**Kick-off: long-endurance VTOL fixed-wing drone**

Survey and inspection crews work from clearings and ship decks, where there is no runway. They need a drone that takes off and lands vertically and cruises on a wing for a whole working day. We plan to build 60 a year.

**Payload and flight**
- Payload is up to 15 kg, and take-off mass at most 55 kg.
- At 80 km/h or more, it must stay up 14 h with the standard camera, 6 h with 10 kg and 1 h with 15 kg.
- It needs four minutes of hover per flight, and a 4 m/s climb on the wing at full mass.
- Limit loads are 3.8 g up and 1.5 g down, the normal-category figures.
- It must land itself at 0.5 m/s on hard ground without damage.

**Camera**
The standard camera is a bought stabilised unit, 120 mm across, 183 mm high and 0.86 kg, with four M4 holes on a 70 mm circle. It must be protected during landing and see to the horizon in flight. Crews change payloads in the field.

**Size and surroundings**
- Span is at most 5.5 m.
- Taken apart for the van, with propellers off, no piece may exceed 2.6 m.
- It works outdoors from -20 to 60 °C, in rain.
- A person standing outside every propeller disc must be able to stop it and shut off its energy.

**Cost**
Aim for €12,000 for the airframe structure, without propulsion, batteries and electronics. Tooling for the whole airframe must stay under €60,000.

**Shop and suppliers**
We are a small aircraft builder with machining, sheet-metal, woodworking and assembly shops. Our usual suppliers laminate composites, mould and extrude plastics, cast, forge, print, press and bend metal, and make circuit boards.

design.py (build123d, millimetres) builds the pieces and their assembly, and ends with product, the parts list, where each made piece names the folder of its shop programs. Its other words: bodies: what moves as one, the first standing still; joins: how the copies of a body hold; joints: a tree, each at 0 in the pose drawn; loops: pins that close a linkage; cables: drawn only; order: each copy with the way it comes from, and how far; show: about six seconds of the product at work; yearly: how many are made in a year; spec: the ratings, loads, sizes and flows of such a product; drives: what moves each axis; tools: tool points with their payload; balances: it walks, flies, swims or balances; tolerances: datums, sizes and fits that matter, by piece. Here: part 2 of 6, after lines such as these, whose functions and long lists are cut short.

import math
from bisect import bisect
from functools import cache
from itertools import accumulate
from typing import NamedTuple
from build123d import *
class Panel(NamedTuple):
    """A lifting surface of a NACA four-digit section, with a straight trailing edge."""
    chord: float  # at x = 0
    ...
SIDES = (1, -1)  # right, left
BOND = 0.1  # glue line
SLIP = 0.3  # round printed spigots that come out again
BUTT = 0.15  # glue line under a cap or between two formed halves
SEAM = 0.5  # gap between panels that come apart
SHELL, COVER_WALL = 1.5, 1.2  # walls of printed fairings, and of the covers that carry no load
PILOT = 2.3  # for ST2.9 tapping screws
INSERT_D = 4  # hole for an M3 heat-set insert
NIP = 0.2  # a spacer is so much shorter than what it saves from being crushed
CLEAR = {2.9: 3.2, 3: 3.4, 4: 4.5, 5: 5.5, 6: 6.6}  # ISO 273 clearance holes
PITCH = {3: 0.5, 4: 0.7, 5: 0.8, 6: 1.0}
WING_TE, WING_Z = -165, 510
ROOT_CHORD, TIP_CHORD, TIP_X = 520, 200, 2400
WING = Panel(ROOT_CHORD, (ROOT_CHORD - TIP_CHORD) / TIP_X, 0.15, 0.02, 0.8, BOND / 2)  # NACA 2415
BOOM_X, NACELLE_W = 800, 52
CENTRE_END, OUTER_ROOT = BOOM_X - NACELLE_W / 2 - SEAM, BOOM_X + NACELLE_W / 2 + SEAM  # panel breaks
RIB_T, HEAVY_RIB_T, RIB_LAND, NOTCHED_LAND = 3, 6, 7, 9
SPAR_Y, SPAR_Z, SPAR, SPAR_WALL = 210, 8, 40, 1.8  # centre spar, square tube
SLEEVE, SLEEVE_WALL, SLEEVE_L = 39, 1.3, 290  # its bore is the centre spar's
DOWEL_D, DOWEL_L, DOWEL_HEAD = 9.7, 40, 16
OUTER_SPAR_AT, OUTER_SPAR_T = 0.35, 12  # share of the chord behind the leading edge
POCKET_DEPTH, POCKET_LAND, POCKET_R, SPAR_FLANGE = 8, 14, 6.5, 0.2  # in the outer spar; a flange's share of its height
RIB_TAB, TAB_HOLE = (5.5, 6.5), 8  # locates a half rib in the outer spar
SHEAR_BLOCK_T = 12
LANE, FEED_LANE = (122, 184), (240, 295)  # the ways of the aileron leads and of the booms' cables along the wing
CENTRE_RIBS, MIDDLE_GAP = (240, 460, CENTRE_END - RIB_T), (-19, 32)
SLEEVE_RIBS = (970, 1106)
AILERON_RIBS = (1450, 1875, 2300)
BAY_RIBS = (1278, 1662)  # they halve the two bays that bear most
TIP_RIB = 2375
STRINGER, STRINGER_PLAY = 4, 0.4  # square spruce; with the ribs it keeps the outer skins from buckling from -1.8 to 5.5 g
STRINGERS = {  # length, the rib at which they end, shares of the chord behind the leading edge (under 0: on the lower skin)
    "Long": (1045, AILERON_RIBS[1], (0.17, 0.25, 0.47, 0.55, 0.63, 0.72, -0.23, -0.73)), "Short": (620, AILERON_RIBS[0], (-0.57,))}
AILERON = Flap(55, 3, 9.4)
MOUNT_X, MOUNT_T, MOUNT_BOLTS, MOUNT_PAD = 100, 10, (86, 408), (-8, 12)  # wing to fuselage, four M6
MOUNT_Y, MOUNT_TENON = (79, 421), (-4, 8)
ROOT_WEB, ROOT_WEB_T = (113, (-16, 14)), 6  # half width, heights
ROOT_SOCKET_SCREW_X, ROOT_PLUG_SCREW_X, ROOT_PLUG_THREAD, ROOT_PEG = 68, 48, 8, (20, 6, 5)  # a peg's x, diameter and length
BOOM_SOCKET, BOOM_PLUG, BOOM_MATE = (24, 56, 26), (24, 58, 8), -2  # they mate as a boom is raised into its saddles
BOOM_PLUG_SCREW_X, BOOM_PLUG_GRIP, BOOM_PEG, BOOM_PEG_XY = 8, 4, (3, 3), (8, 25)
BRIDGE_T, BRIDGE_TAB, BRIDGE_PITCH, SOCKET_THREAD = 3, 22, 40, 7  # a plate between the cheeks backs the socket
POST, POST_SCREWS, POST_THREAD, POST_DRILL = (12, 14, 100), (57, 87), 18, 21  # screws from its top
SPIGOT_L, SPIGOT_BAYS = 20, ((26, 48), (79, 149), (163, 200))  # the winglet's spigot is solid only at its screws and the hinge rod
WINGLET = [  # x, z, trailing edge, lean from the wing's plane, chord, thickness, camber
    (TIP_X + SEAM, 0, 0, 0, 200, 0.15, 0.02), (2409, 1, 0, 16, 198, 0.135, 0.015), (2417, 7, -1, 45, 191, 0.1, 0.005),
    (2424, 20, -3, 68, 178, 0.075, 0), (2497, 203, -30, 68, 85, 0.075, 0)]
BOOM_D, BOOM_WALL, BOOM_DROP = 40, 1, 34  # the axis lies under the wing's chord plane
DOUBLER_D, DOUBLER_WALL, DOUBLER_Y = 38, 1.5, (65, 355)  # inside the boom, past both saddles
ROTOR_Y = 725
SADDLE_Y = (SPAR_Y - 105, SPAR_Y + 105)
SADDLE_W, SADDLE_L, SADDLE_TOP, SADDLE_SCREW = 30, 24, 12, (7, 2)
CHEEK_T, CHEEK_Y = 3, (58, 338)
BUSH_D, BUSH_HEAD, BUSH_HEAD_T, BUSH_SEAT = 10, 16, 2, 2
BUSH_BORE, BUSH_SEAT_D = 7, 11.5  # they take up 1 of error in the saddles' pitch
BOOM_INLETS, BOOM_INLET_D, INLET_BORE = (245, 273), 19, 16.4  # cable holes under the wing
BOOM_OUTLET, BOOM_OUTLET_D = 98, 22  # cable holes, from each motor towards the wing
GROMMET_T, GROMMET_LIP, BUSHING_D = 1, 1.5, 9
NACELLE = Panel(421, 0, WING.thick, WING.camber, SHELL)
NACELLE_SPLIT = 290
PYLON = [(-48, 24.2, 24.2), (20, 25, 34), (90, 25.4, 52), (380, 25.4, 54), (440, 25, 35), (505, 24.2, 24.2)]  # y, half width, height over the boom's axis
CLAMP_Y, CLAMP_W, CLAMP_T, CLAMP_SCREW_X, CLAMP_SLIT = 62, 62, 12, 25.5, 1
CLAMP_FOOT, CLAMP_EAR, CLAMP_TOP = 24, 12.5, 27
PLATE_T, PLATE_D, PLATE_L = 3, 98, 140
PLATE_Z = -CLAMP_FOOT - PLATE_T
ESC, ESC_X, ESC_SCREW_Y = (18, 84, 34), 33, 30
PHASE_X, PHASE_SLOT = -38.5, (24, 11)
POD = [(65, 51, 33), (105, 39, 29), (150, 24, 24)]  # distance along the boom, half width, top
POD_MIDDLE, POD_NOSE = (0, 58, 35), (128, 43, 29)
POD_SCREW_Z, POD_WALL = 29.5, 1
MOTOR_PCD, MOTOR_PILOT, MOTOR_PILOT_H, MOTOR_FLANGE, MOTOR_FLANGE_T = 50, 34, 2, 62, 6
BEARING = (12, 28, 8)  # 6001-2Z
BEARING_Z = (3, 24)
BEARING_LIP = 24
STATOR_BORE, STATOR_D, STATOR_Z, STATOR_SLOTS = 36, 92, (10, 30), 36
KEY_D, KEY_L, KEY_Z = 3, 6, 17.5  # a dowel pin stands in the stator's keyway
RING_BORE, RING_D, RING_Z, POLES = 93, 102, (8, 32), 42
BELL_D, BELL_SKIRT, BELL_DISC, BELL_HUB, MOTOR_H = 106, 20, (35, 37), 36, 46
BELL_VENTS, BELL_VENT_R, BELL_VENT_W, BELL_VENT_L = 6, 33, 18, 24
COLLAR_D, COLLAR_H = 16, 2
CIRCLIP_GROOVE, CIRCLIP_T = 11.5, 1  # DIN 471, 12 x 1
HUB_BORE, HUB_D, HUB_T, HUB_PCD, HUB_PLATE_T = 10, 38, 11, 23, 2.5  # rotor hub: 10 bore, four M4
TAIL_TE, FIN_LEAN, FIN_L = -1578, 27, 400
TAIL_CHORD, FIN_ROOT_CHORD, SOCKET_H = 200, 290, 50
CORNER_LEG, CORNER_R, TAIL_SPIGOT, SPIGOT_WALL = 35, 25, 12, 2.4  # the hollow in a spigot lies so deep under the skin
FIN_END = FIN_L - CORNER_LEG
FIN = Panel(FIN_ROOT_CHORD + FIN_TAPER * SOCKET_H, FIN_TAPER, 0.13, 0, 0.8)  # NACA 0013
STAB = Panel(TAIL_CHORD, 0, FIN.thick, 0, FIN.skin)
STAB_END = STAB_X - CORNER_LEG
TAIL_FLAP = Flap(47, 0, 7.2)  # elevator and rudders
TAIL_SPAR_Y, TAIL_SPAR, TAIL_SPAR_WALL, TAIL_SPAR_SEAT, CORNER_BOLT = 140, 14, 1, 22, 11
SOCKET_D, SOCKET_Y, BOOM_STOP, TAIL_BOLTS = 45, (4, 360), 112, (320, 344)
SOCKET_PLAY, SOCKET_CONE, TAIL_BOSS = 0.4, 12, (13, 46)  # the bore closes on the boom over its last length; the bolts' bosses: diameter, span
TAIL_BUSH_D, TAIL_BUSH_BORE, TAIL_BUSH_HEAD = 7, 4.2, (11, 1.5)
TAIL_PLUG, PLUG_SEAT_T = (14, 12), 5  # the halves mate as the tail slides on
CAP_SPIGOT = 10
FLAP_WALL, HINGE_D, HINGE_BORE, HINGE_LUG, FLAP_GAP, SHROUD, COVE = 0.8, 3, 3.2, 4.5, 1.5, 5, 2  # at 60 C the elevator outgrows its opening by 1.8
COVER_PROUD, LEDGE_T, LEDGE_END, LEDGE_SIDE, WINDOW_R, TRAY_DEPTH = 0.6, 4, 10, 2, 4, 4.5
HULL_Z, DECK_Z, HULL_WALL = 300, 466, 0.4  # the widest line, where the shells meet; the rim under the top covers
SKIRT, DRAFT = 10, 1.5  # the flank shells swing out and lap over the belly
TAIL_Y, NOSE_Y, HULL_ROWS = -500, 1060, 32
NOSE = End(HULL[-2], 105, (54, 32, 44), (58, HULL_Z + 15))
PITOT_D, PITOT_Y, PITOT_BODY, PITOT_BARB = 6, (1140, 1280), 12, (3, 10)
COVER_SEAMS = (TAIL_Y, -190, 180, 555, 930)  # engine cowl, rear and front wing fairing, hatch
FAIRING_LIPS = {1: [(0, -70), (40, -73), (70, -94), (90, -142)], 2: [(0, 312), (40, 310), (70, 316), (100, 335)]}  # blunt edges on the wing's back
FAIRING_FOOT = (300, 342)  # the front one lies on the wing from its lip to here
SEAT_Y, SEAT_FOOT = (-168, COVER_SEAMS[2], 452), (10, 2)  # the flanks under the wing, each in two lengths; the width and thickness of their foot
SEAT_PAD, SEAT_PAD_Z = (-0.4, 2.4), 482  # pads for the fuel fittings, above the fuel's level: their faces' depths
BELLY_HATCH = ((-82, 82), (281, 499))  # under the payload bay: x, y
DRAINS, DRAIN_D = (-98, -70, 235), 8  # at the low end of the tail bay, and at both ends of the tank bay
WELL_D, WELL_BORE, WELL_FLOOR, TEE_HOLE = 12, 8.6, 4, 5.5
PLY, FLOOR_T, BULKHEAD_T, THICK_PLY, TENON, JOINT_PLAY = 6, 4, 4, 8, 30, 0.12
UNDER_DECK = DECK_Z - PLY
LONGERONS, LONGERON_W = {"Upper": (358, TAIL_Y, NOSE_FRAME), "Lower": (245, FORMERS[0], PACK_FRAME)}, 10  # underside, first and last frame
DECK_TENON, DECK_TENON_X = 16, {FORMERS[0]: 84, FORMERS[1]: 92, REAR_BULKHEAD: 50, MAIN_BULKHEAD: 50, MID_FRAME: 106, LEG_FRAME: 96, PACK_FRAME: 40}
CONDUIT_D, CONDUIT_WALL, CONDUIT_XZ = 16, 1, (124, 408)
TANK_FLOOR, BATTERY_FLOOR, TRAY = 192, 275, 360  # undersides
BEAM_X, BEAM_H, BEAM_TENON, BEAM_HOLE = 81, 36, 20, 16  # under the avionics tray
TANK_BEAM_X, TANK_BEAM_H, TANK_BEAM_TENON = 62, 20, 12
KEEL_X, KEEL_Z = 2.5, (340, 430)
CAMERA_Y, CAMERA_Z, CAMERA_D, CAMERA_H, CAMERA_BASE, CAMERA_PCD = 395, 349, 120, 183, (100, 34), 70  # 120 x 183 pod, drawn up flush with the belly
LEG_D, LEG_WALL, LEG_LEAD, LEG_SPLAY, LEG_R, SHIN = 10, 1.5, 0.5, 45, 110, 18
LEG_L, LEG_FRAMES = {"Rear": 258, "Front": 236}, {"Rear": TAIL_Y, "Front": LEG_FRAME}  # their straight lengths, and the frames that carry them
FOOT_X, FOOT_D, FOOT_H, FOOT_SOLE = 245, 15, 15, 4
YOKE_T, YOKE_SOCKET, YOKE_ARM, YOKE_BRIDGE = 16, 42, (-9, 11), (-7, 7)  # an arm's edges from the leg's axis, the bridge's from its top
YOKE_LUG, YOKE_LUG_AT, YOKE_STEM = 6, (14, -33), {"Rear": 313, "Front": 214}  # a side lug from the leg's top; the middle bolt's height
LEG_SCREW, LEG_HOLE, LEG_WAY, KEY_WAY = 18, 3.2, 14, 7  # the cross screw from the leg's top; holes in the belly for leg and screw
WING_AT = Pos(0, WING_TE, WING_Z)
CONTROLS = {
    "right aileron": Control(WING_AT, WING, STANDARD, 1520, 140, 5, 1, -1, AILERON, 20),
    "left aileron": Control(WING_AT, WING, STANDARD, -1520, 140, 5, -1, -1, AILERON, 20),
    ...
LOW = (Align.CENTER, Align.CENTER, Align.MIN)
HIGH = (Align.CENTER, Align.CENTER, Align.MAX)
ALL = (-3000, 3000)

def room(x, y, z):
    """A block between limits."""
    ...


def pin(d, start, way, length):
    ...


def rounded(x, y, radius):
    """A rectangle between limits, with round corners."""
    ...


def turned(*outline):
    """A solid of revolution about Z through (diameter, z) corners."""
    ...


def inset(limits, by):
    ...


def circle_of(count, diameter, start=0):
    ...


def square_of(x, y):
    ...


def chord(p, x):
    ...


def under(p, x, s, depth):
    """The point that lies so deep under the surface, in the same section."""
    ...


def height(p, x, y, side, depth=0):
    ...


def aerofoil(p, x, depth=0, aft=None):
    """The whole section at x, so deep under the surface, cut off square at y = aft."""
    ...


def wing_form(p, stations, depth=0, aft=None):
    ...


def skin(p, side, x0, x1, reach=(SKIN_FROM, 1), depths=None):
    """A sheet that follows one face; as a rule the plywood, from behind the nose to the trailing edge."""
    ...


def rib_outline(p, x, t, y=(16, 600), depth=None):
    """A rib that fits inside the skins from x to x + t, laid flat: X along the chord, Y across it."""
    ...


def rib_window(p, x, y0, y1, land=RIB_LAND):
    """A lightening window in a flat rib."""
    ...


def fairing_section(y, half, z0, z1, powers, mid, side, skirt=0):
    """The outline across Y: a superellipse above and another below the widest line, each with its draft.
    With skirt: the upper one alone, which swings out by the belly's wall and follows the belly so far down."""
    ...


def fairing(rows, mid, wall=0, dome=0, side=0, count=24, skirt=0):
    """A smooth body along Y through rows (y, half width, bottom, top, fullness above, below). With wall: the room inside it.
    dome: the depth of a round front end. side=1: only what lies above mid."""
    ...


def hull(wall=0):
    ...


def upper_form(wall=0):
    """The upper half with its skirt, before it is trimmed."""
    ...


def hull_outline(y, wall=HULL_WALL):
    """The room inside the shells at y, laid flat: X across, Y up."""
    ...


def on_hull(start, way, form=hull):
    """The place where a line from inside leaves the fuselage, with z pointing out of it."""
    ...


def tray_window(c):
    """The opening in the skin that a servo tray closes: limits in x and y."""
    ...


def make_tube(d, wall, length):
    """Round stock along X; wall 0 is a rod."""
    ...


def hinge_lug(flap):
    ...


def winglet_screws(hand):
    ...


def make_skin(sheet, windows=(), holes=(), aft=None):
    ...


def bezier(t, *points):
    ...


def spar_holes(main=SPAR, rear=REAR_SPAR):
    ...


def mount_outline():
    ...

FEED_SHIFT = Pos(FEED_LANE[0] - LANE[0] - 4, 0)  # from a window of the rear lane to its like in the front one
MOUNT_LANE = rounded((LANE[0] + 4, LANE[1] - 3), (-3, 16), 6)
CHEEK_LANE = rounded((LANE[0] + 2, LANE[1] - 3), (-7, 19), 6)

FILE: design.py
def make_wing_mount():
    """Carries the centre spar to the two wing bolts of its side; laid flat, X along the chord."""
    with BuildPart() as mount:
        with BuildSketch():
            Polygon(*mount_outline(), align=None)
            with Locations((SPAR_Y, SPAR_Z)):
                Rectangle(SPAR + 2 * BOND, SPAR + 2 * BOND, mode=Mode.SUBTRACT)
            add([MOUNT_LANE, FEED_SHIFT * MOUNT_LANE, rounded((303, 340), (-3, 9), 5)], mode=Mode.SUBTRACT)
        extrude(amount=MOUNT_T)
        for y in MOUNT_BOLTS:
            add(pin(CLEAR[6], (y, -30, MOUNT_T / 2), (0, 1, 0), 60), mode=Mode.SUBTRACT)
    return mount.part


def make_root_web():
    """Ties the two mounts together; the wing's plug is pegged and screwed to it; laid flat, Y up."""
    half, z = ROOT_WEB
    with BuildPart() as web:
        with BuildSketch():
            add(rounded((-half, half), z, 3))
            for s in SIDES:
                add(mortise(s * MOUNT_X, MOUNT_TENON[0], MOUNT_T, MOUNT_TENON[1] - MOUNT_TENON[0]), mode=Mode.SUBTRACT)
                for x, d in ((ROOT_PLUG_SCREW_X, CLEAR[4]), (ROOT_PEG[0], ROOT_PEG[1] + SLIP)):
                    with Locations((s * x, 0)):
                        Circle(d / 2, mode=Mode.SUBTRACT)
        extrude(amount=ROOT_WEB_T)
    return web.part


def make_wing_post():
    """Takes a wing bolt's pull straight into a bulkhead, to which it is bonded and screwed; its top is the origin."""
    core = 6 - PITCH[6]
    with BuildPart() as post:
        Box(*POST, align=HIGH)
        add(turned((0, 0), (6, 0), (6, -POST_THREAD), (core, -POST_THREAD), (core, -POST_DRILL), (0, -POST_DRILL - 0.3 * core)), mode=Mode.SUBTRACT)  # M6
        add([pin(5, (0, -POST[1], -down), (0, 1, 0), 2 * POST[1]) for down in POST_SCREWS], mode=Mode.SUBTRACT)  # M5
    return post.part


BOOM_PLUG_SCREWS, BOOM_PEGS = [(s * BOOM_PLUG_SCREW_X, 0) for s in SIDES], [(s * BOOM_PEG_XY[0], s * BOOM_PEG_XY[1]) for s in SIDES]
BOOM_PLUG_Y, BOOM_PLUG_Z = sum(BOOM_INLETS) / 2, BOOM_DROP + BOOM_MATE - BOOM_PLUG[2]
BRIDGE_Z, BRIDGE_SCREWS = BOOM_MATE + BOOM_SOCKET[2], [(0, s * BRIDGE_PITCH / 2) for s in SIDES]


def make_cheek():
    """One of the two plates that hang the boom's saddles on the centre spar."""
    with BuildPart() as cheek:
        with BuildSketch():
            add(rib_outline(NACELLE, 0, CHEEK_T, CHEEK_Y))
            with Locations((0, -18)):
                Rectangle(1000, 30, align=(Align.CENTER, Align.MAX), mode=Mode.SUBTRACT)
            add(spar_holes(), mode=Mode.SUBTRACT)
            add([CHEEK_LANE, FEED_SHIFT * CHEEK_LANE, mortise(BOOM_PLUG_Y, BRIDGE_Z, BRIDGE_TAB, BRIDGE_T)], mode=Mode.SUBTRACT)
            with Locations(*[(y + s * SADDLE_SCREW[0], SADDLE_SCREW[1]) for y in SADDLE_Y for s in SIDES]):
                Circle(CLEAR[4] / 2, mode=Mode.SUBTRACT)
        extrude(amount=CHEEK_T)
    return cheek.part


def make_socket_bridge():
    """The boom's socket is screwed under it; its tabs hand the force of mating to both cheeks."""
    with BuildPart() as bridge:
        with BuildSketch():
            Rectangle(SADDLE_W - 2 * BOND, BOOM_SOCKET[1])
            Rectangle(SADDLE_W + 2 * CHEEK_T, BRIDGE_TAB)
            with Locations(*BRIDGE_SCREWS):
                Circle(CLEAR[3] / 2, mode=Mode.SUBTRACT)
        extrude(amount=BRIDGE_T)
    return bridge.part


def make_saddle():
    """Seats the boom; the boom's axis is Z, and Y points up."""
    top, ear = BOOM_DROP + SADDLE_TOP, 16
    with BuildPart() as saddle:
        with BuildSketch():
            with Locations((0, (top + ear) / 2)):
                Rectangle(SADDLE_W, top - ear)
            Circle(BOOM_D / 2, mode=Mode.SUBTRACT)
        extrude(amount=SADDLE_L / 2, both=True)
        add(pin(BUSH_SEAT_D, (0, 0, 0), (0, 1, 0), BOOM_D / 2 + BUSH_SEAT), mode=Mode.SUBTRACT)
        add(pin(6, (0, 0, 0), (0, 1, 0), top), mode=Mode.SUBTRACT)  # M6
        for s in SIDES:
            add(pin(4, (-SADDLE_W / 2, BOOM_DROP + SADDLE_SCREW[1], s * SADDLE_SCREW[0]), (1, 0, 0), SADDLE_W), mode=Mode.SUBTRACT)  # M4
    return saddle.part


def bush_profile(d, length, head, head_t):
    return [(head, -head_t), (head, 0), (d - 0.05, 0), (d - 0.05, length - 0.5), (d - 1.05, length)]


BUSH = bush_profile(BUSH_D, BOOM_D + BUSH_SEAT - NIP, BUSH_HEAD, BUSH_HEAD_T)
TAIL_BUSH = bush_profile(TAIL_BUSH_D, TAIL_BOSS[1] - SOCKET_PLAY, *TAIL_BUSH_HEAD)  # its bolt closes the tail socket's play, and no more


def make_bush(profile, bore):
    """Passes through the boom, so that its bolt can't crush the tube."""
    with BuildPart() as bush:
        add(turned((bore, profile[0][1]), *profile, (bore, profile[-1][1])))
    return bush.part


@cache
def nacelle():
    """A slice of wing between the panels, with a pylon that runs down onto the boom."""
    rows = [(y, half, -BOOM_DROP - 10, top - BOOM_DROP, 2.2, 2) for y, half, top in PYLON]
    with BuildPart() as cover:
        add(wing_form(NACELLE, inset((-NACELLE_W / 2, NACELLE_W / 2), 0.3)))
        add(fairing(rows, -BOOM_DROP, side=1))
        add(wing_form(NACELLE, (-NACELLE_W, NACELLE_W), SHELL, 12), mode=Mode.SUBTRACT)
        add(fairing(rows, -BOOM_DROP, SHELL, side=1), mode=Mode.SUBTRACT)
    return cover.part


def make_nacelle(end):
    with BuildPart() as half:
        add(nacelle())
        add(room(ALL, (NACELLE_SPLIT + end * BOND, end * 1000), ALL), mode=Mode.INTERSECT)
    return half.part


def outer_spar_y(x):
    return chord(WING, x) * (1 - OUTER_SPAR_AT)


OUTER_SPAR_X = (OUTER_ROOT + HEAVY_RIB_T + 0.8, TIP_RIB - 0.8)
OUTER_SPAR_SWEEP = math.degrees(math.atan(WING.taper * (1 - OUTER_SPAR_AT)))


def along_spar(x):
    return (x - OUTER_SPAR_X[0]) / math.cos(math.radians(OUTER_SPAR_SWEEP))


def spar_edge(x, side):
    return side * min(side * height(WING, x, outer_spar_y(x) + k * OUTER_SPAR_T / 2, side, WING.skin + BOND / 2) for k in (-1, 0, 1))


def tab_z(x):
    return round(WING.camber * chord(WING, x))


OUTER_RIBS = SLEEVE_RIBS + AILERON_RIBS + BAY_RIBS
TAB_HOLES = [(along_spar(x + RIB_T / 2), tab_z(x)) for x in sorted(OUTER_RIBS)]


def spar_pockets():
    """Between the ribs, outboard of the joiner's sleeve: the four corners of each."""
    flange = lambda x, side: spar_edge(x, side) - side * SPAR_FLANGE * (spar_edge(x, 1) - spar_edge(x, -1))
    ribs = sorted(AILERON_RIBS + BAY_RIBS)
    bays = [inset(bay, POCKET_LAND) for bay in zip((SLEEVE_RIBS[1] + 2 * POCKET_LAND, *ribs), ribs)]
    return [[(along_spar(x), flange(x, side)) for x, side in ((x0, -1), (x1, -1), (x1, 1), (x0, 1))] for x0, x1 in bays]


def spar_pocket(corners):
    with BuildSketch() as pocket:
        Polygon(*corners, align=None)
        fillet(pocket.vertices(), POCKET_R)
    return pocket.sketch


def make_outer_spar():
    """Laid flat, X along its swept length."""
    x0, x1 = OUTER_SPAR_X
    with BuildPart() as spar:
        with BuildSketch():
            Polygon(*[(along_spar(x), spar_edge(x, side)) for x, side in ((x0, -1), (x1, -1), (x1, 1), (x0, 1))], align=None)
            with Locations(*TAB_HOLES):
                Circle(TAB_HOLE / 2, mode=Mode.SUBTRACT)
        extrude(amount=OUTER_SPAR_T)
        with BuildSketch(Plane.XY.offset(OUTER_SPAR_T)):
            add([spar_pocket(corners) for corners in spar_pockets()])
        extrude(amount=-POCKET_DEPTH, mode=Mode.SUBTRACT)
    return spar.part


SHEAR_BAYS = {"Inner": (OUTER_ROOT + HEAVY_RIB_T + 1, SLEEVE_RIBS[0] - SEAM), "Outer": (SLEEVE_RIBS[0] + HEAVY_RIB_T + SEAM, SLEEVE_RIBS[1] - SEAM)}


def make_shear_block(bay):
    """A wedge, bonded between the joiner's sleeve and the swept spar, which hands it the panel's bending moment."""
    x0, x1 = SHEAR_BAYS[bay]
    spar = lambda x: outer_spar_y(x) - OUTER_SPAR_T / 2 / math.cos(math.radians(OUTER_SPAR_SWEEP)) - BOND
    with BuildPart() as block:
        with BuildSketch():
            Polygon((x0, SPAR_Y + SLEEVE / 2 + BOND), (x1, SPAR_Y + SLEEVE / 2 + BOND), (x1, spar(x1)), (x0, spar(x0)), align=None)
        extrude(amount=SHEAR_BLOCK_T)
    return block.part


WING_PLUG, WING_PLUG_L = (160, 6, 14), 12  # y, z and diameter of the blind-mating plug that the aileron's lead passes the panel break by; the length of each half
WING_MATE, PLUG_FLANGE_T = OUTER_ROOT - SEAM, 2  # the halves meet here as the outer wing slides on


def make_wing_plug_seat():
    """Fills the lane of an outer cheek, whose inner face is z = 0; its flange takes the push of mating. The plug's axis is Z."""
    lane = Pos(-WING_PLUG[0], -WING_PLUG[1]) * CHEEK_LANE
    spigot, flange = offset(lane, -BOND), offset(lane, GROMMET_LIP)
    with BuildPart() as seat:
        extrude(spigot, amount=CHEEK_T, dir=(0, 0, 1))
        extrude(flange.moved(Pos(0, 0, CHEEK_T)), amount=PLUG_FLANGE_T, dir=(0, 0, 1))
        Hole(WING_PLUG[2] / 2 + BOND)
    return seat.part


def make_root_rib():
    with BuildPart() as rib:
        with BuildSketch():
            add(rib_outline(WING, OUTER_ROOT, HEAVY_RIB_T))
            add(spar_holes(SLEEVE, DOWEL_D - BOND), mode=Mode.SUBTRACT)
            add(rib_window(WING, OUTER_ROOT, 290, 370), mode=Mode.SUBTRACT)
            with Locations(WING_PLUG[:2]):
                Circle(WING_PLUG[2] / 2 + BOND, mode=Mode.SUBTRACT)
        extrude(amount=HEAVY_RIB_T)
    return rib.part


def stringer_at(x, share):
    """Where a stringer passes x: the origin is the middle of its glued face, X runs outboard along it and Z points at the skin."""
    s, depth = math.copysign(math.sqrt(abs(share)), share), WING.skin + BOND / 2
    a, b, c = (Vector(under(WING, u, v, depth)) for u, v in ((x, s), (x + math.copysign(1, x), s), (x, s + 1e-4)))
    return Plane(a, x_dir=b - a, z_dir=(c - a).cross(b - a) * math.copysign(1, x)).location


def make_stringer(kind):
    with BuildPart() as stringer:
        Box(STRINGERS[kind][0], STRINGER, STRINGER, align=(Align.MAX, Align.CENTER, Align.MAX))
    return stringer.part


def stringer_notches(x, t):
    """In a flat rib from x to x + t."""
    corners = [(0, s * (STRINGER / 2 + STRINGER_PLAY), z) for s in SIDES for z in (-STRINGER - BOND, 1)[::s]]
    places = [stringer_at(x + t / 2, share) for _, last, shares in STRINGERS.values() if x <= last for share in shares]
    return [Face(Wire.make_polygon([tuple((at * Pos(corner)).position)[1:] for corner in corners])) for at in places]


def make_nose_rib(x):
    front, notches = outer_spar_y(x) + OUTER_SPAR_T / 2 + 0.03, stringer_notches(x, RIB_T)
    with BuildPart() as rib:
        with BuildSketch():
            add(rib_outline(WING, x, RIB_T, (front, 600)))
            add([rib_window(WING, x, front + 9, chord(WING, x) - 26), *notches], mode=Mode.SUBTRACT)
            with Locations((front, tab_z(x))):
                Rectangle(2 * RIB_TAB[0], RIB_TAB[1])
        extrude(amount=RIB_T)
    return rib.part


def make_rear_rib(x):
    """From the spar aft: the first two cradle the joiner's sleeve, and three carry the aileron."""
    t = HEAVY_RIB_T if x in SLEEVE_RIBS else RIB_T
    cove = AILERON.y + AILERON.nose + COVE
    back = {AILERON_RIBS[1]: cove, BAY_RIBS[1]: cove + RIB_T + BOND}.get(x, 16)
    front, notches = outer_spar_y(x + t) - OUTER_SPAR_T / 2 - 0.03, stringer_notches(x, t)
    land = NOTCHED_LAND if notches else RIB_LAND
    with BuildPart() as rib:
        with BuildSketch():
            add(rib_outline(WING, x, t, (back, front)))
            if x in SLEEVE_RIBS:
                add(room(inset((SPAR_Y - SLEEVE / 2, SPAR_Y + SLEEVE / 2), -BOND), (SPAR_Z - SLEEVE / 2, 60), (0, 1)).faces().sort_by(Axis.Z)[0], mode=Mode.SUBTRACT)
                add([rib_window(WING, x, 100, LANE[1] - 8, land), *notches], mode=Mode.SUBTRACT)
            else:
                add([rib_window(WING, x, 84, front - 9, land), *notches], mode=Mode.SUBTRACT)
                with Locations((front, tab_z(x))):
                    Rectangle(2 * RIB_TAB[0], RIB_TAB[1])
            if x == AILERON_RIBS[1]:
                add(hinge_lug(AILERON))
            if x in AILERON_RIBS:
                with Locations(AILERON[:2]):
                    Circle(HINGE_BORE / 2, mode=Mode.SUBTRACT)
        extrude(amount=t)
    return rib.part


def make_tip_rib():
    with BuildPart() as rib:
        with BuildSketch():
            add(rib_outline(WING, TIP_RIB, RIB_T))
            add(rib_window(WING, TIP_RIB, 80, 118), mode=Mode.SUBTRACT)
            with Locations(AILERON[:2]):
                Circle(HINGE_BORE / 2, mode=Mode.SUBTRACT)
        extrude(amount=RIB_T)
    return rib.part


def winglet_section(row, wall=0):
    x, z, tail, lean, length, thick, camber = row
    back, short = 15 * wall, 19 * wall
    panel = Panel(length - short, 0, (thick * length - 2.3 * wall) / (length - short), camber, 1 - 0.6 * max(bool(wall), lean / 68))
    return aerofoil(panel, 0).moved(Pos(x, tail + back, z) * Rot(0, -lean, 0))


@cache
def make_winglet(hand):
    if hand < 0:
        return mirror(make_winglet(1), Plane.YZ)
    short, tip = [a + (b - a) * 0.9 for a, b in zip(*WINGLET[-2:])], WING._replace(chord=TIP_CHORD, taper=0)
    with BuildPart() as winglet:
        add(Solid.make_loft([winglet_section(row) for row in WINGLET[:-1]]))
        add(Solid.make_loft([winglet_section(row) for row in WINGLET[-2:]], ruled=True))
        add(wing_form(tip, (TIP_X - SPIGOT_L, TIP_X + SEAM), WING.skin + SLIP, 16))
        add(Solid.make_loft([winglet_section(row, 1.3) for row in WINGLET[1:-1]]), mode=Mode.SUBTRACT)
        add(Solid.make_loft([winglet_section(row, 1.3) for row in (WINGLET[-2], short)], ruled=True), mode=Mode.SUBTRACT)
        for y0, y1, z in ((82, 146, (-3, 11)), (164, 180, (-3, 7))):  # they let the powder out
            with BuildSketch(Plane.YZ.offset(TIP_X - SPIGOT_L)):
                add(rounded((y0, y1), z, 2))
            extrude(amount=SPIGOT_L + 11, mode=Mode.SUBTRACT)
        add([wing_form(tip, (TIP_X - SPIGOT_L - 1, TIP_X), SPIGOT_WALL, 24) & room(ALL, y, ALL) for y in SPIGOT_BAYS], mode=Mode.SUBTRACT)
        with Locations(*winglet_screws(1)):
            Hole(PILOT / 2, 12)
    return winglet.part


# ---------------------------------------------------------------- Booms and lift units

BOOM_Y = (TAIL_TE + BOOM_STOP, ROTOR_Y + CLAMP_Y + 13)


def boom_holes():
    """(diameter, y, the way in); one through both walls is listed twice, from above and from below."""
    down, up, inward = (0, 0, -1), (0, 0, 1), (-1, 0, 0)
    through = [(BUSH_D, WING_TE + y) for y in SADDLE_Y] + [(TAIL_BUSH_D, TAIL_TE + y) for y in TAIL_BOLTS]
    return [*((d, y, way) for d, y in through for way in (down, up)),
            *((BOOM_INLET_D, WING_TE + y, down) for y in BOOM_INLETS),
            *((4.2, end * ROTOR_Y + s * CLAMP_Y, down) for end in SIDES for s in SIDES),  # the pods' screws pin the clamps here
            *((BOOM_OUTLET_D, end * (ROTOR_Y - BOOM_OUTLET), inward) for end in SIDES)]


def make_boom():
    with BuildPart() as boom:
        with BuildSketch(Plane.XZ.offset(-BOOM_Y[1])):
            Circle(BOOM_D / 2)
            Circle(BOOM_D / 2 - BOOM_WALL, mode=Mode.SUBTRACT)
        extrude(amount=BOOM_Y[1] - BOOM_Y[0])
        for d, y, way in boom_holes():
            add(pin(d, (0, y, 0), -Vector(way), BOOM_D), mode=Mode.SUBTRACT)
    return boom.part


def doubler_holes():
    return [(d, y, way) for d, y, way in boom_holes() if DOUBLER_Y[0] < y - WING_TE < DOUBLER_Y[1]]


def make_boom_doubler():
    """Bonded inside the boom where its bending moment peaks and its holes are."""
    with BuildPart() as doubler:
        with BuildSketch(Plane.XZ.offset(-WING_TE - DOUBLER_Y[1])):
            Circle(DOUBLER_D / 2 - BOND)
            Circle(DOUBLER_D / 2 - DOUBLER_WALL, mode=Mode.SUBTRACT)
        extrude(amount=DOUBLER_Y[1] - DOUBLER_Y[0])
        for d, y, way in doubler_holes():
            add(pin(d, (0, y, 0), -Vector(way), BOOM_D), mode=Mode.SUBTRACT)
    return doubler.part


def make_inlet_seat():
    """The boom's plug is screwed into its inserts; its two spigots line the cable holes. The origin is on the boom's axis."""
    inlets = [(0, y - BOOM_PLUG_Y) for y in BOOM_INLETS]
    along = lambda d: pin(d, (0, -BOOM_PLUG[1], 0), (0, 1, 0), 2 * BOOM_PLUG[1])
    with BuildPart() as seat:
        Box(*BOOM_PLUG[:2], BOOM_PLUG_Z, align=LOW)
        add(along(BOOM_D + 2 * BOND), mode=Mode.SUBTRACT)
        with Locations(*inlets):
            Cylinder(BOOM_INLET_D / 2 - BOND, BOOM_PLUG_Z, align=LOW)
            Hole(INLET_BORE / 2)
        for holes, d in ((BOOM_PLUG_SCREWS, INSERT_D), (BOOM_PEGS, BOOM_PEG[0] + SLIP)):
            with Locations(*holes):
                Hole(d / 2)
        add(along(DOUBLER_D - 2 * DOUBLER_WALL - 1), mode=Mode.SUBTRACT)
    return seat.part


def make_plug_seat():
    """Bonded into the boom's end."""
    return make_ring(BOOM_D - 2 * BOOM_WALL - 2 * BOND, TAIL_PLUG[0] + 2 * BOND, PLUG_SEAT_T)


MOTOR_SCREWS = circle_of(4, MOTOR_PCD, 45)
HUB_SCREWS = circle_of(4, HUB_PCD, 45)
CLAMP_SCREWS = square_of(CLAMP_SCREW_X, CLAMP_Y)
ESC_SCREWS = [(ESC_X, s * ESC_SCREW_Y) for s in SIDES]


PHASE_LANE = Pos(PHASE_X, 0) * SlotOverall(*PHASE_SLOT, 90)


def make_motor_plate():
    with BuildPart() as plate:
        with BuildSketch():
            Circle(PLATE_D / 2)
            RectangleRounded(CLAMP_W + 2, PLATE_L, 5)
            Circle(MOTOR_PILOT / 2 + 0.15, mode=Mode.SUBTRACT)
            with Locations(*MOTOR_SCREWS, *CLAMP_SCREWS):
                Circle(CLEAR[4] / 2, mode=Mode.SUBTRACT)
            with Locations(*ESC_SCREWS):
                Circle(CLEAR[3] / 2, mode=Mode.SUBTRACT)
            add(PHASE_LANE, mode=Mode.SUBTRACT)
            with Locations((0, 42), (0, -42)):
                RectangleRounded(36, 22, 8, mode=Mode.SUBTRACT)
        extrude(amount=PLATE_T)
    return plate.part


def make_clamp_foot():
    """The boom's axis is Z, and Y points up."""
    with BuildPart() as foot:
        with BuildSketch():
            with Locations((0, -CLAMP_SLIT / 2)):
                Rectangle(CLAMP_W, CLAMP_FOOT - CLAMP_SLIT / 2, align=(Align.CENTER, Align.MAX))
            Circle(BOOM_D / 2, mode=Mode.SUBTRACT)
        extrude(amount=CLAMP_T / 2, both=True)
        for s in SIDES:
            add(pin(CLEAR[4], (s * CLAMP_SCREW_X, 0, 0), (0, -1, 0), CLAMP_FOOT), mode=Mode.SUBTRACT)
    return foot.part


def make_clamp_cap():
    half = [(CLAMP_W / 2, CLAMP_SLIT / 2), (CLAMP_W / 2, CLAMP_EAR), (22, CLAMP_EAR), (9, CLAMP_TOP)]
    with BuildPart() as cap:
        with BuildSketch() as outline:
            Polygon(*half, *[(-x, y) for x, y in half[::-1]], align=None)
            fillet([v for v in outline.vertices() if abs(v.X) == half[2][0]], 4.5)
            Circle(BOOM_D / 2, mode=Mode.SUBTRACT)
        extrude(amount=CLAMP_T / 2, both=True)
        for x in (-CLAMP_SCREW_X, 0, CLAMP_SCREW_X):
            add(pin(4, (x, 0, 0), (0, 1, 0), CLAMP_TOP), mode=Mode.SUBTRACT)  # M4
    return cap.part

def make_pod(end):
    """Open below for the cooling air; the front one closes round the boom's end."""
    stations = [(-y, *r) for y, *r in POD[::-1]] + [POD_MIDDLE] + (POD if end < 0 else [POD[0], POD_NOSE])
    rows = [(y, half, PLATE_Z - 10, top, 3, 2) for y, half, top in stations]
    dome = 44 * (end > 0)
    outer = fairing(rows, PLATE_Z, 0, dome, 1)
    with BuildPart() as pod:
        with Locations((0, CLAMP_Y, CLAMP_TOP), (0, -CLAMP_Y, CLAMP_TOP)):
            Cylinder(6.5, 20, align=LOW)
        add(fairing(rows, PLATE_Z, POD_WALL / 2, dome, 1), mode=Mode.INTERSECT)
        add(outer.cut(fairing(rows, PLATE_Z, POD_WALL, dome, 1)))
        with Locations((0, CLAMP_Y, POD_SCREW_Z), (0, -CLAMP_Y, POD_SCREW_Z)):
            Cylinder(WELL_BORE / 2, 20, align=LOW, mode=Mode.SUBTRACT)
            Cylinder(CLEAR[4] / 2, 20, mode=Mode.SUBTRACT)
        with BuildSketch(Plane.XY.offset(10)):  # the rotor draws air in here, over controller and windings
            with Locations(*[(s * 25, y) for s in SIDES for y in (-30, -15, 0, 15, 30)]):
                SlotOverall(20, 5)
        extrude(amount=30, mode=Mode.SUBTRACT)
    return pod.part


BEARING_END = BEARING_Z[1] + BEARING[2]
BASE_OUTSIDE = [(MOTOR_PILOT - 1, -MOTOR_PILOT_H), (MOTOR_PILOT, 0.5 - MOTOR_PILOT_H), (MOTOR_PILOT, 0), (MOTOR_FLANGE, 0), (MOTOR_FLANGE, MOTOR_FLANGE_T),
                (STATOR_BORE + 4, MOTOR_FLANGE_T), (STATOR_BORE + 4, STATOR_Z[0]), (STATOR_BORE - 0.05, STATOR_Z[0]), (STATOR_BORE - 0.05, BEARING_END - 0.5), (STATOR_BORE - 1.05, BEARING_END)]
BASE_INSIDE = [(BEARING[1] + 1, BEARING_END), (BEARING[1], BEARING_END - 0.5), (BEARING[1], BEARING_Z[0]), (BEARING_LIP, BEARING_Z[0]), (BEARING_LIP, -MOTOR_PILOT_H)]
BELL_SEAT = BEARING_END + COLLAR_H
BELL_OUTSIDE = [(BELL_D - 0.8, BELL_SKIRT), (BELL_D, BELL_SKIRT + 0.4), (BELL_D, BELL_DISC[1] - 2), (BELL_D - 4, BELL_DISC[1]), (BELL_HUB, BELL_DISC[1]), (BELL_HUB, MOTOR_H)]
BELL_INSIDE = [(RING_D + 1.06, BELL_SKIRT), (RING_D + 0.06, BELL_SKIRT + 0.5), (RING_D + 0.06, RING_Z[1]), (RING_D - 6, RING_Z[1]), (RING_D - 6, BELL_SEAT),
               (BEARING[0] + 1, BELL_SEAT), (BEARING[0], BELL_SEAT + 0.5), (BEARING[0], MOTOR_H)]
SHAFT_END = MOTOR_H + HUB_T + HUB_PLATE_T
SHAFT_GROOVE = (BEARING_Z[0] - CIRCLIP_T - 0.1, BEARING_Z[0])
SHAFT = [(BEARING[0] - 1, -1), (BEARING[0], -0.5), (BEARING[0], BEARING_END), (COLLAR_D, BEARING_END), (COLLAR_D, BELL_SEAT), (BEARING[0] + 0.04, BELL_SEAT),
         (BEARING[0] + 0.04, MOTOR_H - 1), (BEARING[0] - 0.96, MOTOR_H - 0.5), (HUB_BORE - 0.04, MOTOR_H - 0.5), (HUB_BORE - 0.04, SHAFT_END - 0.5), (HUB_BORE - 1.04, SHAFT_END)]


def make_motor_base():
    with BuildPart() as base:
        add(turned(*BASE_OUTSIDE, *BASE_INSIDE))
        with Locations(*MOTOR_SCREWS):
            Cylinder(2, MOTOR_FLANGE_T, align=LOW, mode=Mode.SUBTRACT)  # M4
        add(pin(KEY_D, (0, 0, KEY_Z), (1, 0, 0), STATOR_BORE), mode=Mode.SUBTRACT)
    return base.part


def make_motor_bell():
    with BuildPart() as bell:
        add(turned(*BELL_OUTSIDE, *BELL_INSIDE[::-1]))
        with BuildSketch(Plane.XY.offset(BELL_SEAT)):
            with PolarLocations(BELL_VENT_R, BELL_VENTS):
                SlotOverall(BELL_VENT_L, BELL_VENT_W, 90)
            with Locations(*HUB_SCREWS):
                Circle(2)  # M4
        extrude(amount=MOTOR_H, mode=Mode.SUBTRACT)
    return bell.part


def make_motor_shaft():
    with BuildPart() as shaft:
        add(turned((0, SHAFT[0][1]), *SHAFT, (0, SHAFT_END)))
        add(turned(*[(d, SHAFT_GROOVE[k]) for d, k in ((CIRCLIP_GROOVE, 0), (COLLAR_D, 0), (COLLAR_D, 1), (CIRCLIP_GROOVE, 1))]), mode=Mode.SUBTRACT)
    return shaft.part


SPACER = (COLLAR_D, BEARING[0] + 0.4, BEARING_Z[1] - BEARING_Z[0] - BEARING[2])  # on the shaft, between the inner rings


def make_ring(outside, bore, length):
    with BuildPart() as ring:
        Cylinder(outside / 2, length, align=LOW)
        Hole(bore / 2)
    return ring.part


def make_hub_plate(d, t, screws, size):
    """Spreads the screws' load over a propeller's hub."""
    with BuildPart() as plate:
        with BuildSketch():
            Circle(d / 2)
            Circle(HUB_BORE / 2 + 0.1, mode=Mode.SUBTRACT)
            with Locations(*screws):
                Circle(CLEAR[size] / 2, mode=Mode.SUBTRACT)
        extrude(amount=t)
    return plate.part


# ---------------------------------------------------------------- Tail

TAIL_SKIN_AFT = TAIL_FLAP.y + SHROUD
TAIL_WEB_Y = TAIL_FLAP.y + TAIL_FLAP.nose + COVE
TAIL_BAYS = ((TAIL_WEB_Y + 4, TAIL_SPAR_Y - TAIL_SPAR / 2 - 4), (TAIL_SPAR_Y + TAIL_SPAR / 2 + 4, 400))
FIN_SPAR_X = (SOCKET_D / 2, FIN_END + TAIL_SPAR_SEAT)
HINGE_SEAT, ROD_HEAD = 10, (5, 1.5)
HINGE_RODS = {"aileron": (AILERON_RIBS[0] - 3, TIP_RIB + RIB_T + ROD_HEAD[1]), "elevator": inset((-STAB_END, STAB_END), 0.3 - HINGE_SEAT), "rudder": inset((SOCKET_H, FIN_END), 0.3 - HINGE_SEAT)}


def make_hinge_rod(name):
    """The tail's rods lie in blind seats; the aileron's has a head, which is shut in between tip rib and winglet."""
    length = HINGE_RODS[name][1] - HINGE_RODS[name][0]
    with BuildPart() as rod:
        add(make_tube(HINGE_D, 0, length))
        if name == "aileron":
            add(pin(ROD_HEAD[0], (length, 0, 0), (-1, 0, 0), ROD_HEAD[1]))
    return rod.part


STAB_SPAN, FIN_SPAN = inset((-STAB_END, STAB_END), SEAM / 2), inset((SOCKET_H, FIN_END), SEAM / 2)


def make_stab_skin(side):
    return make_skin(skin(STAB, side, *STAB_SPAN), [tray_window(CONTROLS["elevator"])] * (side < 0), aft=TAIL_SKIN_AFT)


def make_fin_skin(hand, inner):
    window = tray_window(CONTROLS["right rudder" if hand > 0 else "left rudder"])
    return make_skin(skin(FIN, hand if inner else -hand, *FIN_SPAN), [window] * inner, aft=TAIL_SKIN_AFT)


def make_stab_rib():
    with BuildPart() as rib:
        with BuildSketch():
            add(rib_outline(STAB, 0, RIB_T, (TAIL_WEB_Y, 600)))
            add(hinge_lug(TAIL_FLAP))
            with Locations(TAIL_FLAP[:2]):
                Circle(HINGE_BORE / 2, mode=Mode.SUBTRACT)
            with Locations((TAIL_SPAR_Y, 0)):
                Circle(TAIL_SPAR / 2 + BOND, mode=Mode.SUBTRACT)
            add(rounded((84, 124), (-5, 5), 4), mode=Mode.SUBTRACT)
        extrude(amount=RIB_T)
    return rib.part


def tail_spar_layout(name):
    """Length, and the places of the corner bolts along it."""
    length = 2 * (STAB_END + TAIL_SPAR_SEAT) if name == "stab" else FIN_SPAR_X[1] - FIN_SPAR_X[0]
    back = TAIL_SPAR_SEAT - CORNER_BOLT
    return length, [length - back, back][: 2 if name == "stab" else 1]


def make_tail_spar(name):
    length, bolts = tail_spar_layout(name)
    with BuildPart() as spar:
        add(make_tube(TAIL_SPAR, TAIL_SPAR_WALL, length))
        with Locations(*[(x, 0, 0) for x in bolts]):
            Cylinder(CLEAR[3] / 2, 2 * TAIL_SPAR, mode=Mode.SUBTRACT)
    return spar.part


CORNER_TURN = 90 - FIN_LEAN
CORNER_SEAT = 11.5  # the bolts' spot faces, from the chord plane
CORNER_LEGS = [Rot(0, 0, 0), Rot(0, 180 - CORNER_TURN, 0)]  # x runs out along each leg


def make_tail_corner():
    """Joins a fin to the stabiliser; its origin is where their chord planes meet."""
    tangent = CORNER_R * math.tan(math.radians(CORNER_TURN / 2))

    def swept(face, end):
        bend = Solid.revolve(face, -CORNER_TURN, Axis((tangent, 0, -CORNER_R), (0, 1, 0)))
        leg = Solid.extrude(face, (end - tangent, 0, 0))
        return bend.fuse(leg, leg.moved(Rot(0, -CORNER_TURN, 0) * Pos(-tangent - end, 0, 0)))

    with BuildPart() as corner:
        add(swept(Face(aerofoil(STAB, tangent)), CORNER_LEG))
        for leg in CORNER_LEGS:
            add(wing_form(STAB, (CORNER_LEG, CORNER_LEG + TAIL_SPIGOT), STAB.skin + SLIP, TAIL_WEB_Y).moved(leg))
        for wall, end in ((SPIGOT_WALL, CORNER_LEG + 2 * TAIL_SPIGOT), (SHELL, CORNER_LEG - 3)):
            for bay in TAIL_BAYS:
                add(swept((Face(aerofoil(STAB, tangent, wall, 30)) & room(ALL, bay, ALL)).face(), end), mode=Mode.SUBTRACT)
        for leg in CORNER_LEGS:
            add(pin(TAIL_SPAR + SLIP, (CORNER_LEG - TAIL_SPAR_SEAT, TAIL_SPAR_Y, 0), (1, 0, 0), 50).moved(leg), mode=Mode.SUBTRACT)
            add(pin(HINGE_D + SLIP, (CORNER_LEG - HINGE_SEAT, TAIL_FLAP.y, 0), (1, 0, 0), 20).moved(leg), mode=Mode.SUBTRACT)
            for s in SIDES:
                add(pin(CLEAR[3], (CORNER_LEG - CORNER_BOLT, TAIL_SPAR_Y, 0), (0, 0, s), 15).moved(leg), mode=Mode.SUBTRACT)
                add(pin(8, (CORNER_LEG - CORNER_BOLT, TAIL_SPAR_Y, s * CORNER_SEAT), (0, 0, s), 3).moved(leg), mode=Mode.SUBTRACT)
    return corner.part


def fin_up(hand):
    """The upright, in a fin's frame."""
    lean = math.radians(hand * FIN_LEAN)
    return Vector(math.cos(lean), 0, -math.sin(lean))


def make_tail_socket(hand):
    """Slides over the boom's end and carries a fin; drawn in the fin's frame."""
    up, (boss, span) = fin_up(hand), TAIL_BOSS
    bore = [(0, 0), (BOOM_D, 0), (BOOM_D + SOCKET_PLAY, SOCKET_CONE), (BOOM_D + SOCKET_PLAY, SOCKET_Y[1]), (0, SOCKET_Y[1])]
    bays = [(wing_form(FIN, (x, 12), wall, 30) & room(ALL, bay, ALL)).solid() for bay in TAIL_BAYS for x, wall in ((SOCKET_H + TAIL_SPIGOT + 1, SPIGOT_WALL), (SOCKET_H - 3, SHELL))]
    with BuildPart() as socket:
        add(wing_form(FIN, (5, SOCKET_H)))
        add(wing_form(FIN, (SOCKET_H, SOCKET_H + TAIL_SPIGOT), FIN.skin + BOND, TAIL_WEB_Y))
        add(bays, mode=Mode.SUBTRACT)
        add(room((0, SOCKET_D / 2 + 0.5), (-10, SOCKET_Y[0]), ALL), mode=Mode.SUBTRACT)
        add(pin(SOCKET_D, (0, SOCKET_Y[0], 0), (0, 1, 0), SOCKET_Y[1] - SOCKET_Y[0]))
        add([pin(boss, Vector(0, y, 0) - up * (span / 2), up, span) for y in TAIL_BOLTS])
        add(Pos(0, BOOM_STOP, 0) * Rot(-90, 0, 0) * turned(*bore), mode=Mode.SUBTRACT)
        add(pin(TAIL_PLUG[0] + 2 * BOND, (0, 0, 0), (0, 1, 0), BOOM_STOP), mode=Mode.SUBTRACT)
        add(pin(SOCKET_D - 2 * SHELL, (0, 0, 0), (0, 1, 0), BOOM_STOP - PLUG_SEAT_T), mode=Mode.SUBTRACT)
        add([pin(TAIL_BUSH_D, Vector(0, y, 0) - up * SOCKET_D, up, 2 * SOCKET_D) for y in TAIL_BOLTS], mode=Mode.SUBTRACT)
        add(pin(TAIL_SPAR + SLIP, (FIN_SPAR_X[0], TAIL_SPAR_Y, 0), (1, 0, 0), SOCKET_H), mode=Mode.SUBTRACT)
        add(pin(HINGE_D + SLIP, (SOCKET_H - HINGE_SEAT, TAIL_FLAP.y, 0), (1, 0, 0), 20), mode=Mode.SUBTRACT)
        add(pin(14, (0, 88, 0), (1, 0, 0), SOCKET_D / 2 + 4), mode=Mode.SUBTRACT)  # the servo leads turn up into the fin here
    return socket.part


def make_boom_cap():
    with BuildPart() as cap:
        Sphere(SOCKET_D / 2)
        split(bisect_by=Plane.XY)
        Cylinder(SOCKET_D / 2 - SHELL - BOND, CAP_SPIGOT, align=HIGH)
        Sphere(SOCKET_D / 2 - 2 * SHELL, mode=Mode.SUBTRACT)
        Cylinder(SOCKET_D / 2 - 2 * SHELL, CAP_SPIGOT, align=HIGH, mode=Mode.SUBTRACT)
    return cap.part


# ---------------------------------------------------------------- Fuselage

KNEE = (FOOT_X - LEG_R * (1 - math.cos(math.radians(LEG_SPLAY))), FOOT_SOLE + SHIN + LEG_R * math.sin(math.radians(LEG_SPLAY)))
LEG_TOP = {pair: Pos(KNEE[0], 0, KNEE[1]) * Rot(0, -LEG_SPLAY, 0) * Pos(0, 0, length) for pair, length in LEG_L.items()}  # z points up along the leg, x up and outward
LEG_AT = {pair: [Pos(0, y + THICK_PLY + YOKE_T / 2, 0) * Rot(0, 0, turn) for turn in (0, 180)] for pair, y in LEG_FRAMES.items()}
LEG_TOPS = [at * LEG_TOP[pair] for pair in LEG_L for at in LEG_AT[pair]]
LEG_SCREW_AT = [top * Pos(YOKE_ARM[0], 0, -LEG_SCREW) * Rot(0, -90, 0) for top in LEG_TOPS]
CAMERA_HOLE = CAMERA_D + 8


@cache
def flank_fittings():
    """Places on the flank shells."""
    spots = {"aerial": (350, 335, -1), "backup switch": (470, 421, 1), "stop switch": (1034, 345, 1), "status light": (410, 421, 1)}
    return {name: on_hull((0, y, z), (side, 0, 0), upper_form) for name, (y, z, side) in spots.items()}


FLANK_HOLE, NUT_SAG = 6.4, 0.03  # a nut bears on the hollow flank with its corners
SEAT_FITTINGS = {"tap": (-16, -1, 12.4), "filler": (-29, 1, FLANK_HOLE), "vent": (8, 1, FLANK_HOLE)}  # y, side, hole
PAD_T = SEAT_PAD[1] - SEAT_PAD[0]


@cache
def seat_fittings():
    """Places on the pads of the rear wing seats."""
    return {name: on_hull((0, y, SEAT_PAD_Z), (side, 0, 0)) * Pos(0, 0, -SEAT_PAD[0]) for name, (y, side, _) in SEAT_FITTINGS.items()}


@cache
def belly_holes():
    """(diameter, place), with z pointing out of the belly: for the legs, for a key to their screws, and drains."""
    lines = [*((LEG_WAY, top * Rot(180, 0, 0)) for top in LEG_TOPS), *((KEY_WAY, at) for at in LEG_SCREW_AT), *((DRAIN_D, Pos(0, y, HULL_Z) * Rot(180, 0, 0)) for y in DRAINS)]
    return [(d, Plane(on_hull(line.position, Plane(line).z_dir).position, z_dir=Plane(line).z_dir).location) for d, line in lines]


def make_belly():
    """A stressed skin; it grows 1 more than the frame over 40 degrees, which the elastic bond takes up."""
    with BuildPart() as belly:
        add(hull() & room(ALL, (TAIL_Y, NOSE_Y), ALL))
        add(hull(HULL_WALL), mode=Mode.SUBTRACT)
        add(room(ALL, ALL, (0, HULL_Z - BUTT / 2)), mode=Mode.INTERSECT)
        extrude(rounded(*BELLY_HATCH, WINDOW_R), amount=HULL_Z, mode=Mode.SUBTRACT)
        for d, at in belly_holes():
            with Locations(at):
                Cylinder(d / 2, 20, mode=Mode.SUBTRACT)
    return belly.part


@cache
def belly_screws():
    return [on_hull((x, y, HULL_Z), (0, 0, -1)) * Pos(0, 0, COVER_PROUD) for x in inset(BELLY_HATCH[0], 30) for y in inset(BELLY_HATCH[1], LEDGE_END / 2)]


def belly_patch(x, y, outer, inner):
    """A piece of the belly between two depths under its surface."""
    column = Solid.extrude(rounded(x, y, WINDOW_R).face(), (0, 0, HULL_Z - 50))
    return (hull(outer) & column).cut(hull(inner))


def make_belly_frame():
    """Bonded round the payload bay's opening; inserts in its ledge take the hatch's screws."""
    x, y = BELLY_HATCH
    with BuildPart() as frame:
        add(belly_patch(inset(x, -12), inset(y, -8), HULL_WALL + BOND, HULL_WALL + BOND + LEDGE_T))
        extrude(rounded(inset(x, 2 * LEDGE_SIDE), inset(y, LEDGE_END), 2), amount=HULL_Z, mode=Mode.SUBTRACT)
        with Locations(*belly_screws()):
            Cylinder(INSERT_D / 2, 20, mode=Mode.SUBTRACT)
    return frame.part


def make_belly_hatch():
    """Closes the payload bay round the camera's way out."""
    with BuildPart() as hatch:
        add(belly_patch(*[inset(limits, 0.4) for limits in BELLY_HATCH], -COVER_PROUD, HULL_WALL + BOND))
        add(belly_patch(inset(BELLY_HATCH[0], 2 * LEDGE_SIDE + SEAM), inset(BELLY_HATCH[1], LEDGE_END + SEAM), 0, SHELL))  # thicker inside the frame
        with Locations((0, CAMERA_Y, 0)):
            Cylinder(CAMERA_HOLE / 2, HULL_Z, align=LOW, mode=Mode.SUBTRACT)
        with Locations(*belly_screws()):
            Cylinder(CLEAR[3] / 2, 8, mode=Mode.SUBTRACT)
    return hatch.part


def flank_holes(hand):
    return [at for at in flank_fittings().values() if hand * at.position.X > 0]


def make_flank_shell(hand):
    """Its skirt laps over the belly's rim, and the bead of their bond covers its cut edge; the two meet ahead of the hatch."""
    with BuildPart() as shell:
        add(upper_form() & room((hand * BUTT / 2, hand * 200), (TAIL_Y, NOSE_Y), (HULL_Z - SKIRT, DECK_Z)))
        add(upper_form(HULL_WALL), mode=Mode.SUBTRACT)
        with Locations(*flank_holes(hand)):
            Cylinder(FLANK_HOLE / 2, 10, mode=Mode.SUBTRACT)
    return shell.part


@cache
def wing_seat(gap):
    """The wing's middle, so much larger all round."""
    return Solid.make_loft([aerofoil(WING, x, -gap) for x in (-CENTRE_RIBS[0], 0, CENTRE_RIBS[0])], ruled=True).moved(WING_AT)


def make_wing_seat(hand, k):
    """The flank between deck and wing, rear (0) or front (1); its foot is bonded to the deck all along."""
    span = lambda top: room((0, hand * 200), inset(SEAT_Y[k : k + 2], BOND), (DECK_Z + BOND, top))
    with BuildPart() as seat:
        add((hull() & span(WING_Z)).cut(hull(COVER_WALL)))
        add((hull(COVER_WALL / 2) & span(DECK_Z + SEAT_FOOT[1])).cut(hull(SEAT_FOOT[0])))
        for name, (_, side, d) in SEAT_FITTINGS.items():
            if (side, k) == (hand, 0):
                with Locations(seat_fittings()[name]):
                    Cylinder(d / 2 + 4, PAD_T, align=HIGH)
                    Cylinder(d / 2, 4 * PAD_T, mode=Mode.SUBTRACT)
        add(wing_seat(2 * SEAM), mode=Mode.SUBTRACT)
    return seat.part


def make_top_cover(k, screws, wall=COVER_WALL):
    """The k-th cover on the deck, from the tail; its screws sit in wells."""
    span = room(ALL, inset(COVER_SEAMS[k : k + 2], SEAM / 2), (DECK_Z + 0.3, 700))
    outer = (hull() & span).solid()
    with BuildPart() as cover:
        with Locations(*[(x, y, DECK_Z) for x, y in screws]):
            Cylinder(WELL_D / 2, 100, align=LOW)
        add(hull(COVER_WALL / 2), mode=Mode.INTERSECT)
        add(outer.cut(hull(wall)))
        with Locations(*[(x, y, DECK_Z + WELL_FLOOR) for x, y in screws]):
            Cylinder(WELL_BORE / 2, 100, align=LOW, mode=Mode.SUBTRACT)
            Cylinder(CLEAR[4] / 2, 20, mode=Mode.SUBTRACT)
        if k == 2:
            add(wing_seat(BUTT + SHELL) & room(ALL, FAIRING_FOOT, (WING_Z, 700)) & hull(COVER_WALL / 2))
        if k in FAIRING_LIPS:
            add(room(ALL, inset(SEAT_Y, -SEAM), (0, WING_Z + SEAM)), mode=Mode.SUBTRACT)
            add(Pos(0, -SEAM, 0) * wing_seat(2 * SEAM) if k == 1 else wing_seat(BUTT), mode=Mode.SUBTRACT)  # the front one is bonded to the wing
            lip = [(-x, y) for x, y in FAIRING_LIPS[k][:0:-1]] + FAIRING_LIPS[k]
            with BuildSketch(Plane.XY.offset(WING_Z + 2)):
                with BuildLine():
                    Spline(*lip)
                    Polyline(lip[-1], (lip[-1][0], COVER_SEAMS[2]), (lip[0][0], COVER_SEAMS[2]), lip[0])
                make_face()
            extrude(amount=60, dir=(0, 0, 1), mode=Mode.SUBTRACT)
    return cover.part


def end_form(end, wall=0):
    """With wall: the room inside it."""
    y, half, bottom, top, *powers = end.row
    way, sizes, sections = math.copysign(1, end.length), (half, HULL_Z - bottom, top - HULL_Z), []
    start, tip = y + way * SEAM / 2 * (not wall), y + end.length - way * wall
    for t in (0.985 * k / 14 for k in range(15)):
        across, below, above = (bezier(t, size - wall * math.hypot(1, (size - swell) / end.length), swell - wall, 0) for size, swell in zip(sizes, end.swell))
        sections.append(fairing_section(bezier(t, start, tip, tip), across, HULL_Z - below, HULL_Z + above, [n + (2 - n) * t for n in powers], HULL_Z, 0))
    return Solid.make_loft(sections)


def end_screws(end, out):
    """The places of an end cover's screws, so far out from its frame."""
    way = math.copysign(1, end.length)
    return [Plane((s * end.screws[0], end.row[0] + way * out, end.screws[1]), z_dir=(0, way, 0)).location for s in SIDES]


def make_end_cover(end):
    """Its screws sit in wells; the nose has a boss for the pitot tube."""
    probe = [Pos(0, PITOT_Y[0], HULL_Z) * Rot(-90, 0, 0)] * (end is NOSE)
    with BuildPart() as cover:
        with Locations(*end_screws(end, 0), *probe):
            Cylinder(WELL_D / 2, abs(end.length), align=LOW)
        add(end_form(end, COVER_WALL / 2), mode=Mode.INTERSECT)
        add(end_form(end).cut(end_form(end, COVER_WALL)))
        with Locations(*end_screws(end, WELL_FLOOR)):
            Cylinder(WELL_BORE / 2, abs(end.length), align=LOW, mode=Mode.SUBTRACT)
            Cylinder(CLEAR[4] / 2, 3 * WELL_FLOOR, mode=Mode.SUBTRACT)
        for at in probe:
            add(pin(PITOT_D + 0.2, (0, 0, 0), (0, 0, 1), end.length).moved(at), mode=Mode.SUBTRACT)
    return cover.part


def end_holes(end):
    """For the tee nuts of its screws."""
    return [(s * end.screws[0], end.screws[1], TEE_HOLE) for s in SIDES]


def mortise(x, z, w=TENON, h=FLOOR_T):
    """For the tenon of a plate whose underside lies at z."""
    return Face(Wire.make_polygon([(x + a * (w / 2 + JOINT_PLAY), z + h / 2 + b * (h / 2 + JOINT_PLAY)) for a, b in ((-1, -1), (1, -1), (1, 1), (-1, 1))]))


TENON_X = (-40, 40)
BEAM_MORTISES = [mortise(s * BEAM_X, TRAY - (BEAM_H + BEAM_TENON) / 2, PLY, BEAM_TENON) for s in SIDES]
TANK_MORTISES = [*(mortise(x, TANK_FLOOR) for x in TENON_X), *(mortise(s * TANK_BEAM_X, TANK_FLOOR - TANK_BEAM_TENON, PLY, TANK_BEAM_TENON) for s in SIDES)]
POST_TOP = WING_Z + MOUNT_PAD[0]
POST_XZ = [(s * MOUNT_X, POST_TOP - down) for s in SIDES for down in POST_SCREWS]
BULKHEAD_HOLES = [*((x, z, CLEAR[5]) for x, z in POST_XZ), (*CONDUIT_XZ, CONDUIT_D + 2 * BOND)]
YOKE_BOLTS = {pair: [*((s * lug.X, lug.Z) for s in SIDES for lug in [(top * Pos(YOKE_LUG_AT[0], 0, YOKE_LUG_AT[1])).position]), (0, YOKE_STEM[pair])] for pair, top in LEG_TOP.items()}
YOKE_HOLES = {pair: [(x, z, CLEAR[5]) for x, z in bolts] for pair, bolts in YOKE_BOLTS.items()}
KEEL_MORTISE = (KEEL_X + PLY / 2, sum(KEEL_Z) / 2 + 8, PLY, TENON)


def make_frame(y, t, windows, mortises=(), holes=()):
    """A bulkhead from y to y + t, laid flat: X across, Y up. windows: (x limits, z limits); holes: (x, z, diameter)."""
    with BuildPart() as frame:
        with BuildSketch():
            add(hull_outline(y + t * (y > 200)))
            if y in DECK_TENON_X:
                with Locations((0, UNDER_DECK)):
                    Rectangle(400, 200, align=(Align.CENTER, Align.MIN), mode=Mode.SUBTRACT)
                with Locations(*[(s * DECK_TENON_X[y], UNDER_DECK) for s in SIDES]):
                    Rectangle(DECK_TENON, 2 * PLY - 1)
            elif y == TAIL_Y:  # it stands up inside the cowl
                add(hull_outline(y, COVER_WALL + BOND) + Pos(0, DECK_Z) * Rectangle(400, 400, align=(Align.CENTER, Align.MAX)), mode=Mode.INTERSECT)
            for x, z in windows:
                add(rounded(x, z, min(12, (x[1] - x[0]) / 2 - 1, (z[1] - z[0]) / 2 - 1)), mode=Mode.SUBTRACT)
            for face in mortises:
                add(face, mode=Mode.SUBTRACT)
            for x, z, d in holes:
                with Locations((x, z)):
                    Circle(d / 2, mode=Mode.SUBTRACT)
        extrude(amount=t)
    return frame.part


@cache
def flank(y, z):
    """How far out a longeron reaches, whose underside lies at z."""
    return min(abs(hull(HULL_WALL + BOND).find_intersection_points(Axis((0, y, level), (1, 0, 0)))[-1][0].X) for level in (z, z + RIB_T))


def longeron_laps(y):
    """The notches in a frame's edge."""
    return [mortise(s * (flank(y, z) + LONGERON_W / 2), z, 2 * LONGERON_W, RIB_T) for z, first, last in LONGERONS.values() if first <= y <= last for s in SIDES]
